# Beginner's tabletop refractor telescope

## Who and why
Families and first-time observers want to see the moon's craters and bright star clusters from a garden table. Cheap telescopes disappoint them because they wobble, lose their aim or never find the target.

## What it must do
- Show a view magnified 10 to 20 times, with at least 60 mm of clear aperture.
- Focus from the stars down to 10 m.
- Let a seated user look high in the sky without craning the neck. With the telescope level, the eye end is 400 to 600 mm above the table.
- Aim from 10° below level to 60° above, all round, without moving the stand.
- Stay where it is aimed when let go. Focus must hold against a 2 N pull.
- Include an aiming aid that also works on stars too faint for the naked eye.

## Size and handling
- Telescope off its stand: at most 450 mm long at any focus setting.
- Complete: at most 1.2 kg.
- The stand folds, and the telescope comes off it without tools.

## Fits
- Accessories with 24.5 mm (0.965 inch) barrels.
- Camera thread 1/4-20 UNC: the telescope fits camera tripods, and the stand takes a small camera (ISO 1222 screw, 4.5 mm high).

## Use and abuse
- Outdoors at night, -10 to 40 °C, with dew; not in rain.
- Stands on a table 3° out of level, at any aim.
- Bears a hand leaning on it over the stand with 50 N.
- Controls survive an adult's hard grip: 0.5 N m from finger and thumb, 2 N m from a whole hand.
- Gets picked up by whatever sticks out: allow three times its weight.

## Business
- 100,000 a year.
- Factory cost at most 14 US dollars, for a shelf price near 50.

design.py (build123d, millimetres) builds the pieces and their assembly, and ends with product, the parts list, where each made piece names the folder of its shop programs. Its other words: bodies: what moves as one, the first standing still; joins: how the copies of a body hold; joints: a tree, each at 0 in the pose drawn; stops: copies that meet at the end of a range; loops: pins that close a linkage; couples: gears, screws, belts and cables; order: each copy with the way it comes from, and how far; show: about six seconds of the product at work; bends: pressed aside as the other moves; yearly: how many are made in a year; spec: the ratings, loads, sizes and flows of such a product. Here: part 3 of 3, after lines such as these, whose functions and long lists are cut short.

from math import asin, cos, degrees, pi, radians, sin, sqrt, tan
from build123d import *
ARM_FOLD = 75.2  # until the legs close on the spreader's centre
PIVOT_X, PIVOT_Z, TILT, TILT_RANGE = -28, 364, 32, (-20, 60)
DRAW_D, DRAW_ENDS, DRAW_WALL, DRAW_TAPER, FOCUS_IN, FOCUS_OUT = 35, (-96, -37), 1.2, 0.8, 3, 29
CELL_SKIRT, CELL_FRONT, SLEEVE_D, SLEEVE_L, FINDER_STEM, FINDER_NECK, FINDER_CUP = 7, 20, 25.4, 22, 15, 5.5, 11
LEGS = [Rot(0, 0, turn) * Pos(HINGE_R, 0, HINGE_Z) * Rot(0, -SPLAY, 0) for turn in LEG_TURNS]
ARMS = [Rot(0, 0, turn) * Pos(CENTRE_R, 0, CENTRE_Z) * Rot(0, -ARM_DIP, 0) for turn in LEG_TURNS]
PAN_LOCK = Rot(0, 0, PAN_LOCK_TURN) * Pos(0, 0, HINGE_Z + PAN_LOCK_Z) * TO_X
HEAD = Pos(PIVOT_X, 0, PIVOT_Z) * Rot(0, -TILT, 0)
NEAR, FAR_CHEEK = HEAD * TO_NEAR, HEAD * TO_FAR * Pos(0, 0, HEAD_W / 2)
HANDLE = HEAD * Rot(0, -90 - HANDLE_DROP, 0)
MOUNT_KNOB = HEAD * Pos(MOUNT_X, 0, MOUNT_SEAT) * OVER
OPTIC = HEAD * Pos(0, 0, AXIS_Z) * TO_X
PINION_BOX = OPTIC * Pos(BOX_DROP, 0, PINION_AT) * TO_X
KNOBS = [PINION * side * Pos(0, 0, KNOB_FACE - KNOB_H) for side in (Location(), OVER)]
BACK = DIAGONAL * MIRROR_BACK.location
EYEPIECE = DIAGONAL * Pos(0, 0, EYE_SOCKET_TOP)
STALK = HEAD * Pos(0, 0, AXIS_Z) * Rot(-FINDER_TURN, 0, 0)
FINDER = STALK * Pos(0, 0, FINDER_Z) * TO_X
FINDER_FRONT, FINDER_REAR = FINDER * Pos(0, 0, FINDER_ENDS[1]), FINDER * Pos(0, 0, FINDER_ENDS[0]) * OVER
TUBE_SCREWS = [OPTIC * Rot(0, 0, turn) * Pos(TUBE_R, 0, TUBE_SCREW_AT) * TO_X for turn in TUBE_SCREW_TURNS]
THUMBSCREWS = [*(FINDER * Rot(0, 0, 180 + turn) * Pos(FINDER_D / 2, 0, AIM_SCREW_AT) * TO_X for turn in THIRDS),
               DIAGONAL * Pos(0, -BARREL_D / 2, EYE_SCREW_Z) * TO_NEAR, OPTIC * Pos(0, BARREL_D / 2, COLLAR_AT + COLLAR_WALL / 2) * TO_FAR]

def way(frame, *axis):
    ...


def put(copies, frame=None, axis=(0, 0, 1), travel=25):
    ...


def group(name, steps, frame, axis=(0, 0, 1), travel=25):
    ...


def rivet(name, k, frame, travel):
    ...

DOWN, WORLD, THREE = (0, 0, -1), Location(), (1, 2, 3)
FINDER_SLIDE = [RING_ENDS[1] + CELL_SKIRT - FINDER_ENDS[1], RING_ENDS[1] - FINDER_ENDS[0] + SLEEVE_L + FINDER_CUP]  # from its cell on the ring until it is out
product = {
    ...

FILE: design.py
    "stops": [
        *({"joint": "tilt", "at": end - TILT, "between": ["Platform-1", "Pan body-1"]} for end in TILT_RANGE),
        {"joint": "focus", "at": -FOCUS_IN, "between": ["Collar-1", "Focuser body-1"]},
        {"joint": "focus", "at": FOCUS_OUT, "between": ["Rack-1", "Focuser body-1"]},
        {"joint": "finder.slide", "at": FINDER_SLIDE[0], "between": ["Finder cell-1", "Finder bracket-1"]},
        {"joint": "finder focus.slide", "at": -FINDER_NECK, "between": ["Finder eyepiece-1", "Finder sleeve-1"]},
        {"joint": "fold", "at": 0, "between": ["Spreader arm-1", "Spreader centre-1"]},
        {"joint": "fold", "at": ARM_FOLD, "between": ["Leg-1", "Spreader centre-1"]},
    ],
    "order": [  # the three knobs are moulded over their bolts, and the rivets get their second head in place
        put("Hub-1"),
        *(step for k in THREE for step in (*group(f"leg {k}", [
            put(f"Leg-{k}"), put(f"Foot-{k}", LEGS[k - 1], DOWN), put(f"Leg bracket-{k}", LEGS[k - 1], (-1, 0, 0)),
            put(f"Bracket screw-{2 * k - 1}, Bracket screw-{2 * k}", LEGS[k - 1], (-1, 0, 0), 12)], LEGS[k - 1], DOWN), *rivet("Hinge", k, LEGS[k - 1], 30))),
        *group("spreader", [put("Spreader centre-1"), *(step for k in THREE for step in (
            put(f"Spreader arm-{k}", ARMS[k - 1], (1, 0, 0)), *rivet("Spreader", k + 3, ARMS[k - 1], 15)))], WORLD, DOWN, 30),
        *(step for k in THREE for step in rivet("Spreader", k, ARMS[k - 1], 15)),
        put("Pan nut-1", WORLD, DOWN), {"put": ["Pan shoe-1"], "path": [way(PAN_LOCK, 0, 0, -10), [0, 0, 30]]}, put("Pan body-1", WORLD, travel=35),
        *(put(name, WORLD, DOWN, 35) for name in ("Thrust washer-1", "Post wave spring-1", "Post washer-1", "Post screw-1")),
        *group("pan knob", [put("Pan lock screw-1"), put("Pan knob-1", PAN_LOCK)], PAN_LOCK),
        put("Friction washer-1", NEAR), put("Friction washer-2", NEAR, DOWN),
        put("Platform-1", HEAD, travel=50), put("Tilt bolt-1", NEAR, travel=52),
        *(put(name, FAR_CHEEK) for name in ("Tilt washer-1", "Disc spring-1", "Disc spring-2", "Tilt nut-1")), put("Keeper screw-1", NEAR),
        put("Lock shoe-1", NEAR), put("Lock nut-1", HEAD), put("Handle shoe-1", HANDLE), put("Handle nut-1", HEAD, (0, 1, 0)),
        *group("lock knob", [put("Tilt lock screw-1"), put("Lock knob-1", NEAR)], NEAR),
        *group("handle", [put("Handle rod-1"), put("Grip-1", HANDLE)], HANDLE),
        *group("mount knob", [put("Mount screw-1"), put("Mount knob-1", MOUNT_KNOB)], MOUNT_KNOB, travel=28), put("Mount retainer-1", HEAD),
        *group("telescope", [
            put("Main tube-1"),
            *group("block", [put("Mounting block-1"), put("Mount nut-1", HEAD)], HEAD, DOWN),
            put("Block screw-1, Block screw-2", HEAD, DOWN), {"put": ["Block nut-1", "Block nut-2"], "path": [way(HEAD, 0, 0, 15), way(HEAD, 100, 0, 0)]},
            {"put": ["Finder stud-1"], "path": [way(STALK, 0, 0, -25), way(STALK, -60, 0, 0)]}, put("Stud nut-1", STALK), put("Finder bracket-1", STALK), put("Finder nut-1", STALK, travel=10),
            put("Bracket O-ring-1", FINDER),
            *group("objective", [put("Lens cell-1"), *(put(name, OPTIC, travel=110) for name in ("Flint lens-1", "Lens spacer-1", "Crown lens-1", "Lens ring-1"))], OPTIC),
            *group("focuser", [
                put("Focuser body-1"), *group("drawtube", [put("Drawtube-1"), put("Rack-1", PINION_BOX)], OPTIC, travel=100), put("Collar-1", OPTIC, DOWN),
                *group("pinion", [put("Pinion-1"), *(put(f"{name}-{k}", KNOBS[k - 1]) for name in ("Focus knob", "Knob face") for k in (1, 2))], PINION_BOX),
                put("Leaf spring-1", PINION_BOX), put("Pinion cover-1", PINION_BOX), put("Cover screw-1, Cover screw-2", PINION_BOX)], OPTIC, DOWN),
            *(put(f"Tube screw-{k}", TUBE_SCREWS[k - 1], travel=10) for k in THREE)], HEAD),
        *group("finder", [
            put("Finder tube-1"), *(put(name, FINDER) for name in ("Finder stop-1", "Finder objective-1", "Finder cell-1")), put("Finder sleeve-1", FINDER_REAR),
            *group("finder eyepiece", [put("Finder eyepiece-1"), *(put(name, FINDER_REAR, DOWN, 30) for name in ("Finder eye lens-1", "Crosshair disc-1", "Stem O-ring-1"))],
                   FINDER_REAR)], FINDER, travel=90),
        *group("diagonal", [put("Diagonal housing-1"), put("Mirror-1", BACK), put("Mirror pad-1", BACK), put("Diagonal lid-1", BACK)], OPTIC, DOWN),
        *group("eyepiece", [put("Eyepiece barrel-1"), *(put(name, EYEPIECE, travel=35) for name in ("Field lens-1", "Eyepiece spacer-1", "Eye lens-1", "Eyepiece cap-1"))], EYEPIECE),
        *(put(f"Thumbscrew-{k + 1}", at, travel=10) for k, at in enumerate(THUMBSCREWS)),
    ],
    "show": [
        {"move": {"pan lock": 180, "handle": 180, "tilt lock": 180}, "seconds": 0.8},
        {"move": {"pan": 60, "tilt": -30}, "seconds": 1.3},
        {"move": {"pan": -20, "tilt": 20}, "seconds": 1.6},
        {"move": {"pan lock": 0, "handle": 0, "tilt lock": 0}, "seconds": 0.7},
        {"move": {"focus knob": 330}, "seconds": 1.2},
        {"move": {"focus knob": 90}, "seconds": 1},
    ],

    "spec": {"grams": 900, "mates": [["Mount nut-1", "1/4-20"], ["Mount screw-1", "1/4-20"]],
             "work": [{"drive": "focus knob", "by": "finger", "out": "focus", "travel": FOCUS_IN + FOCUS_OUT, "newtons": 2}]},
}
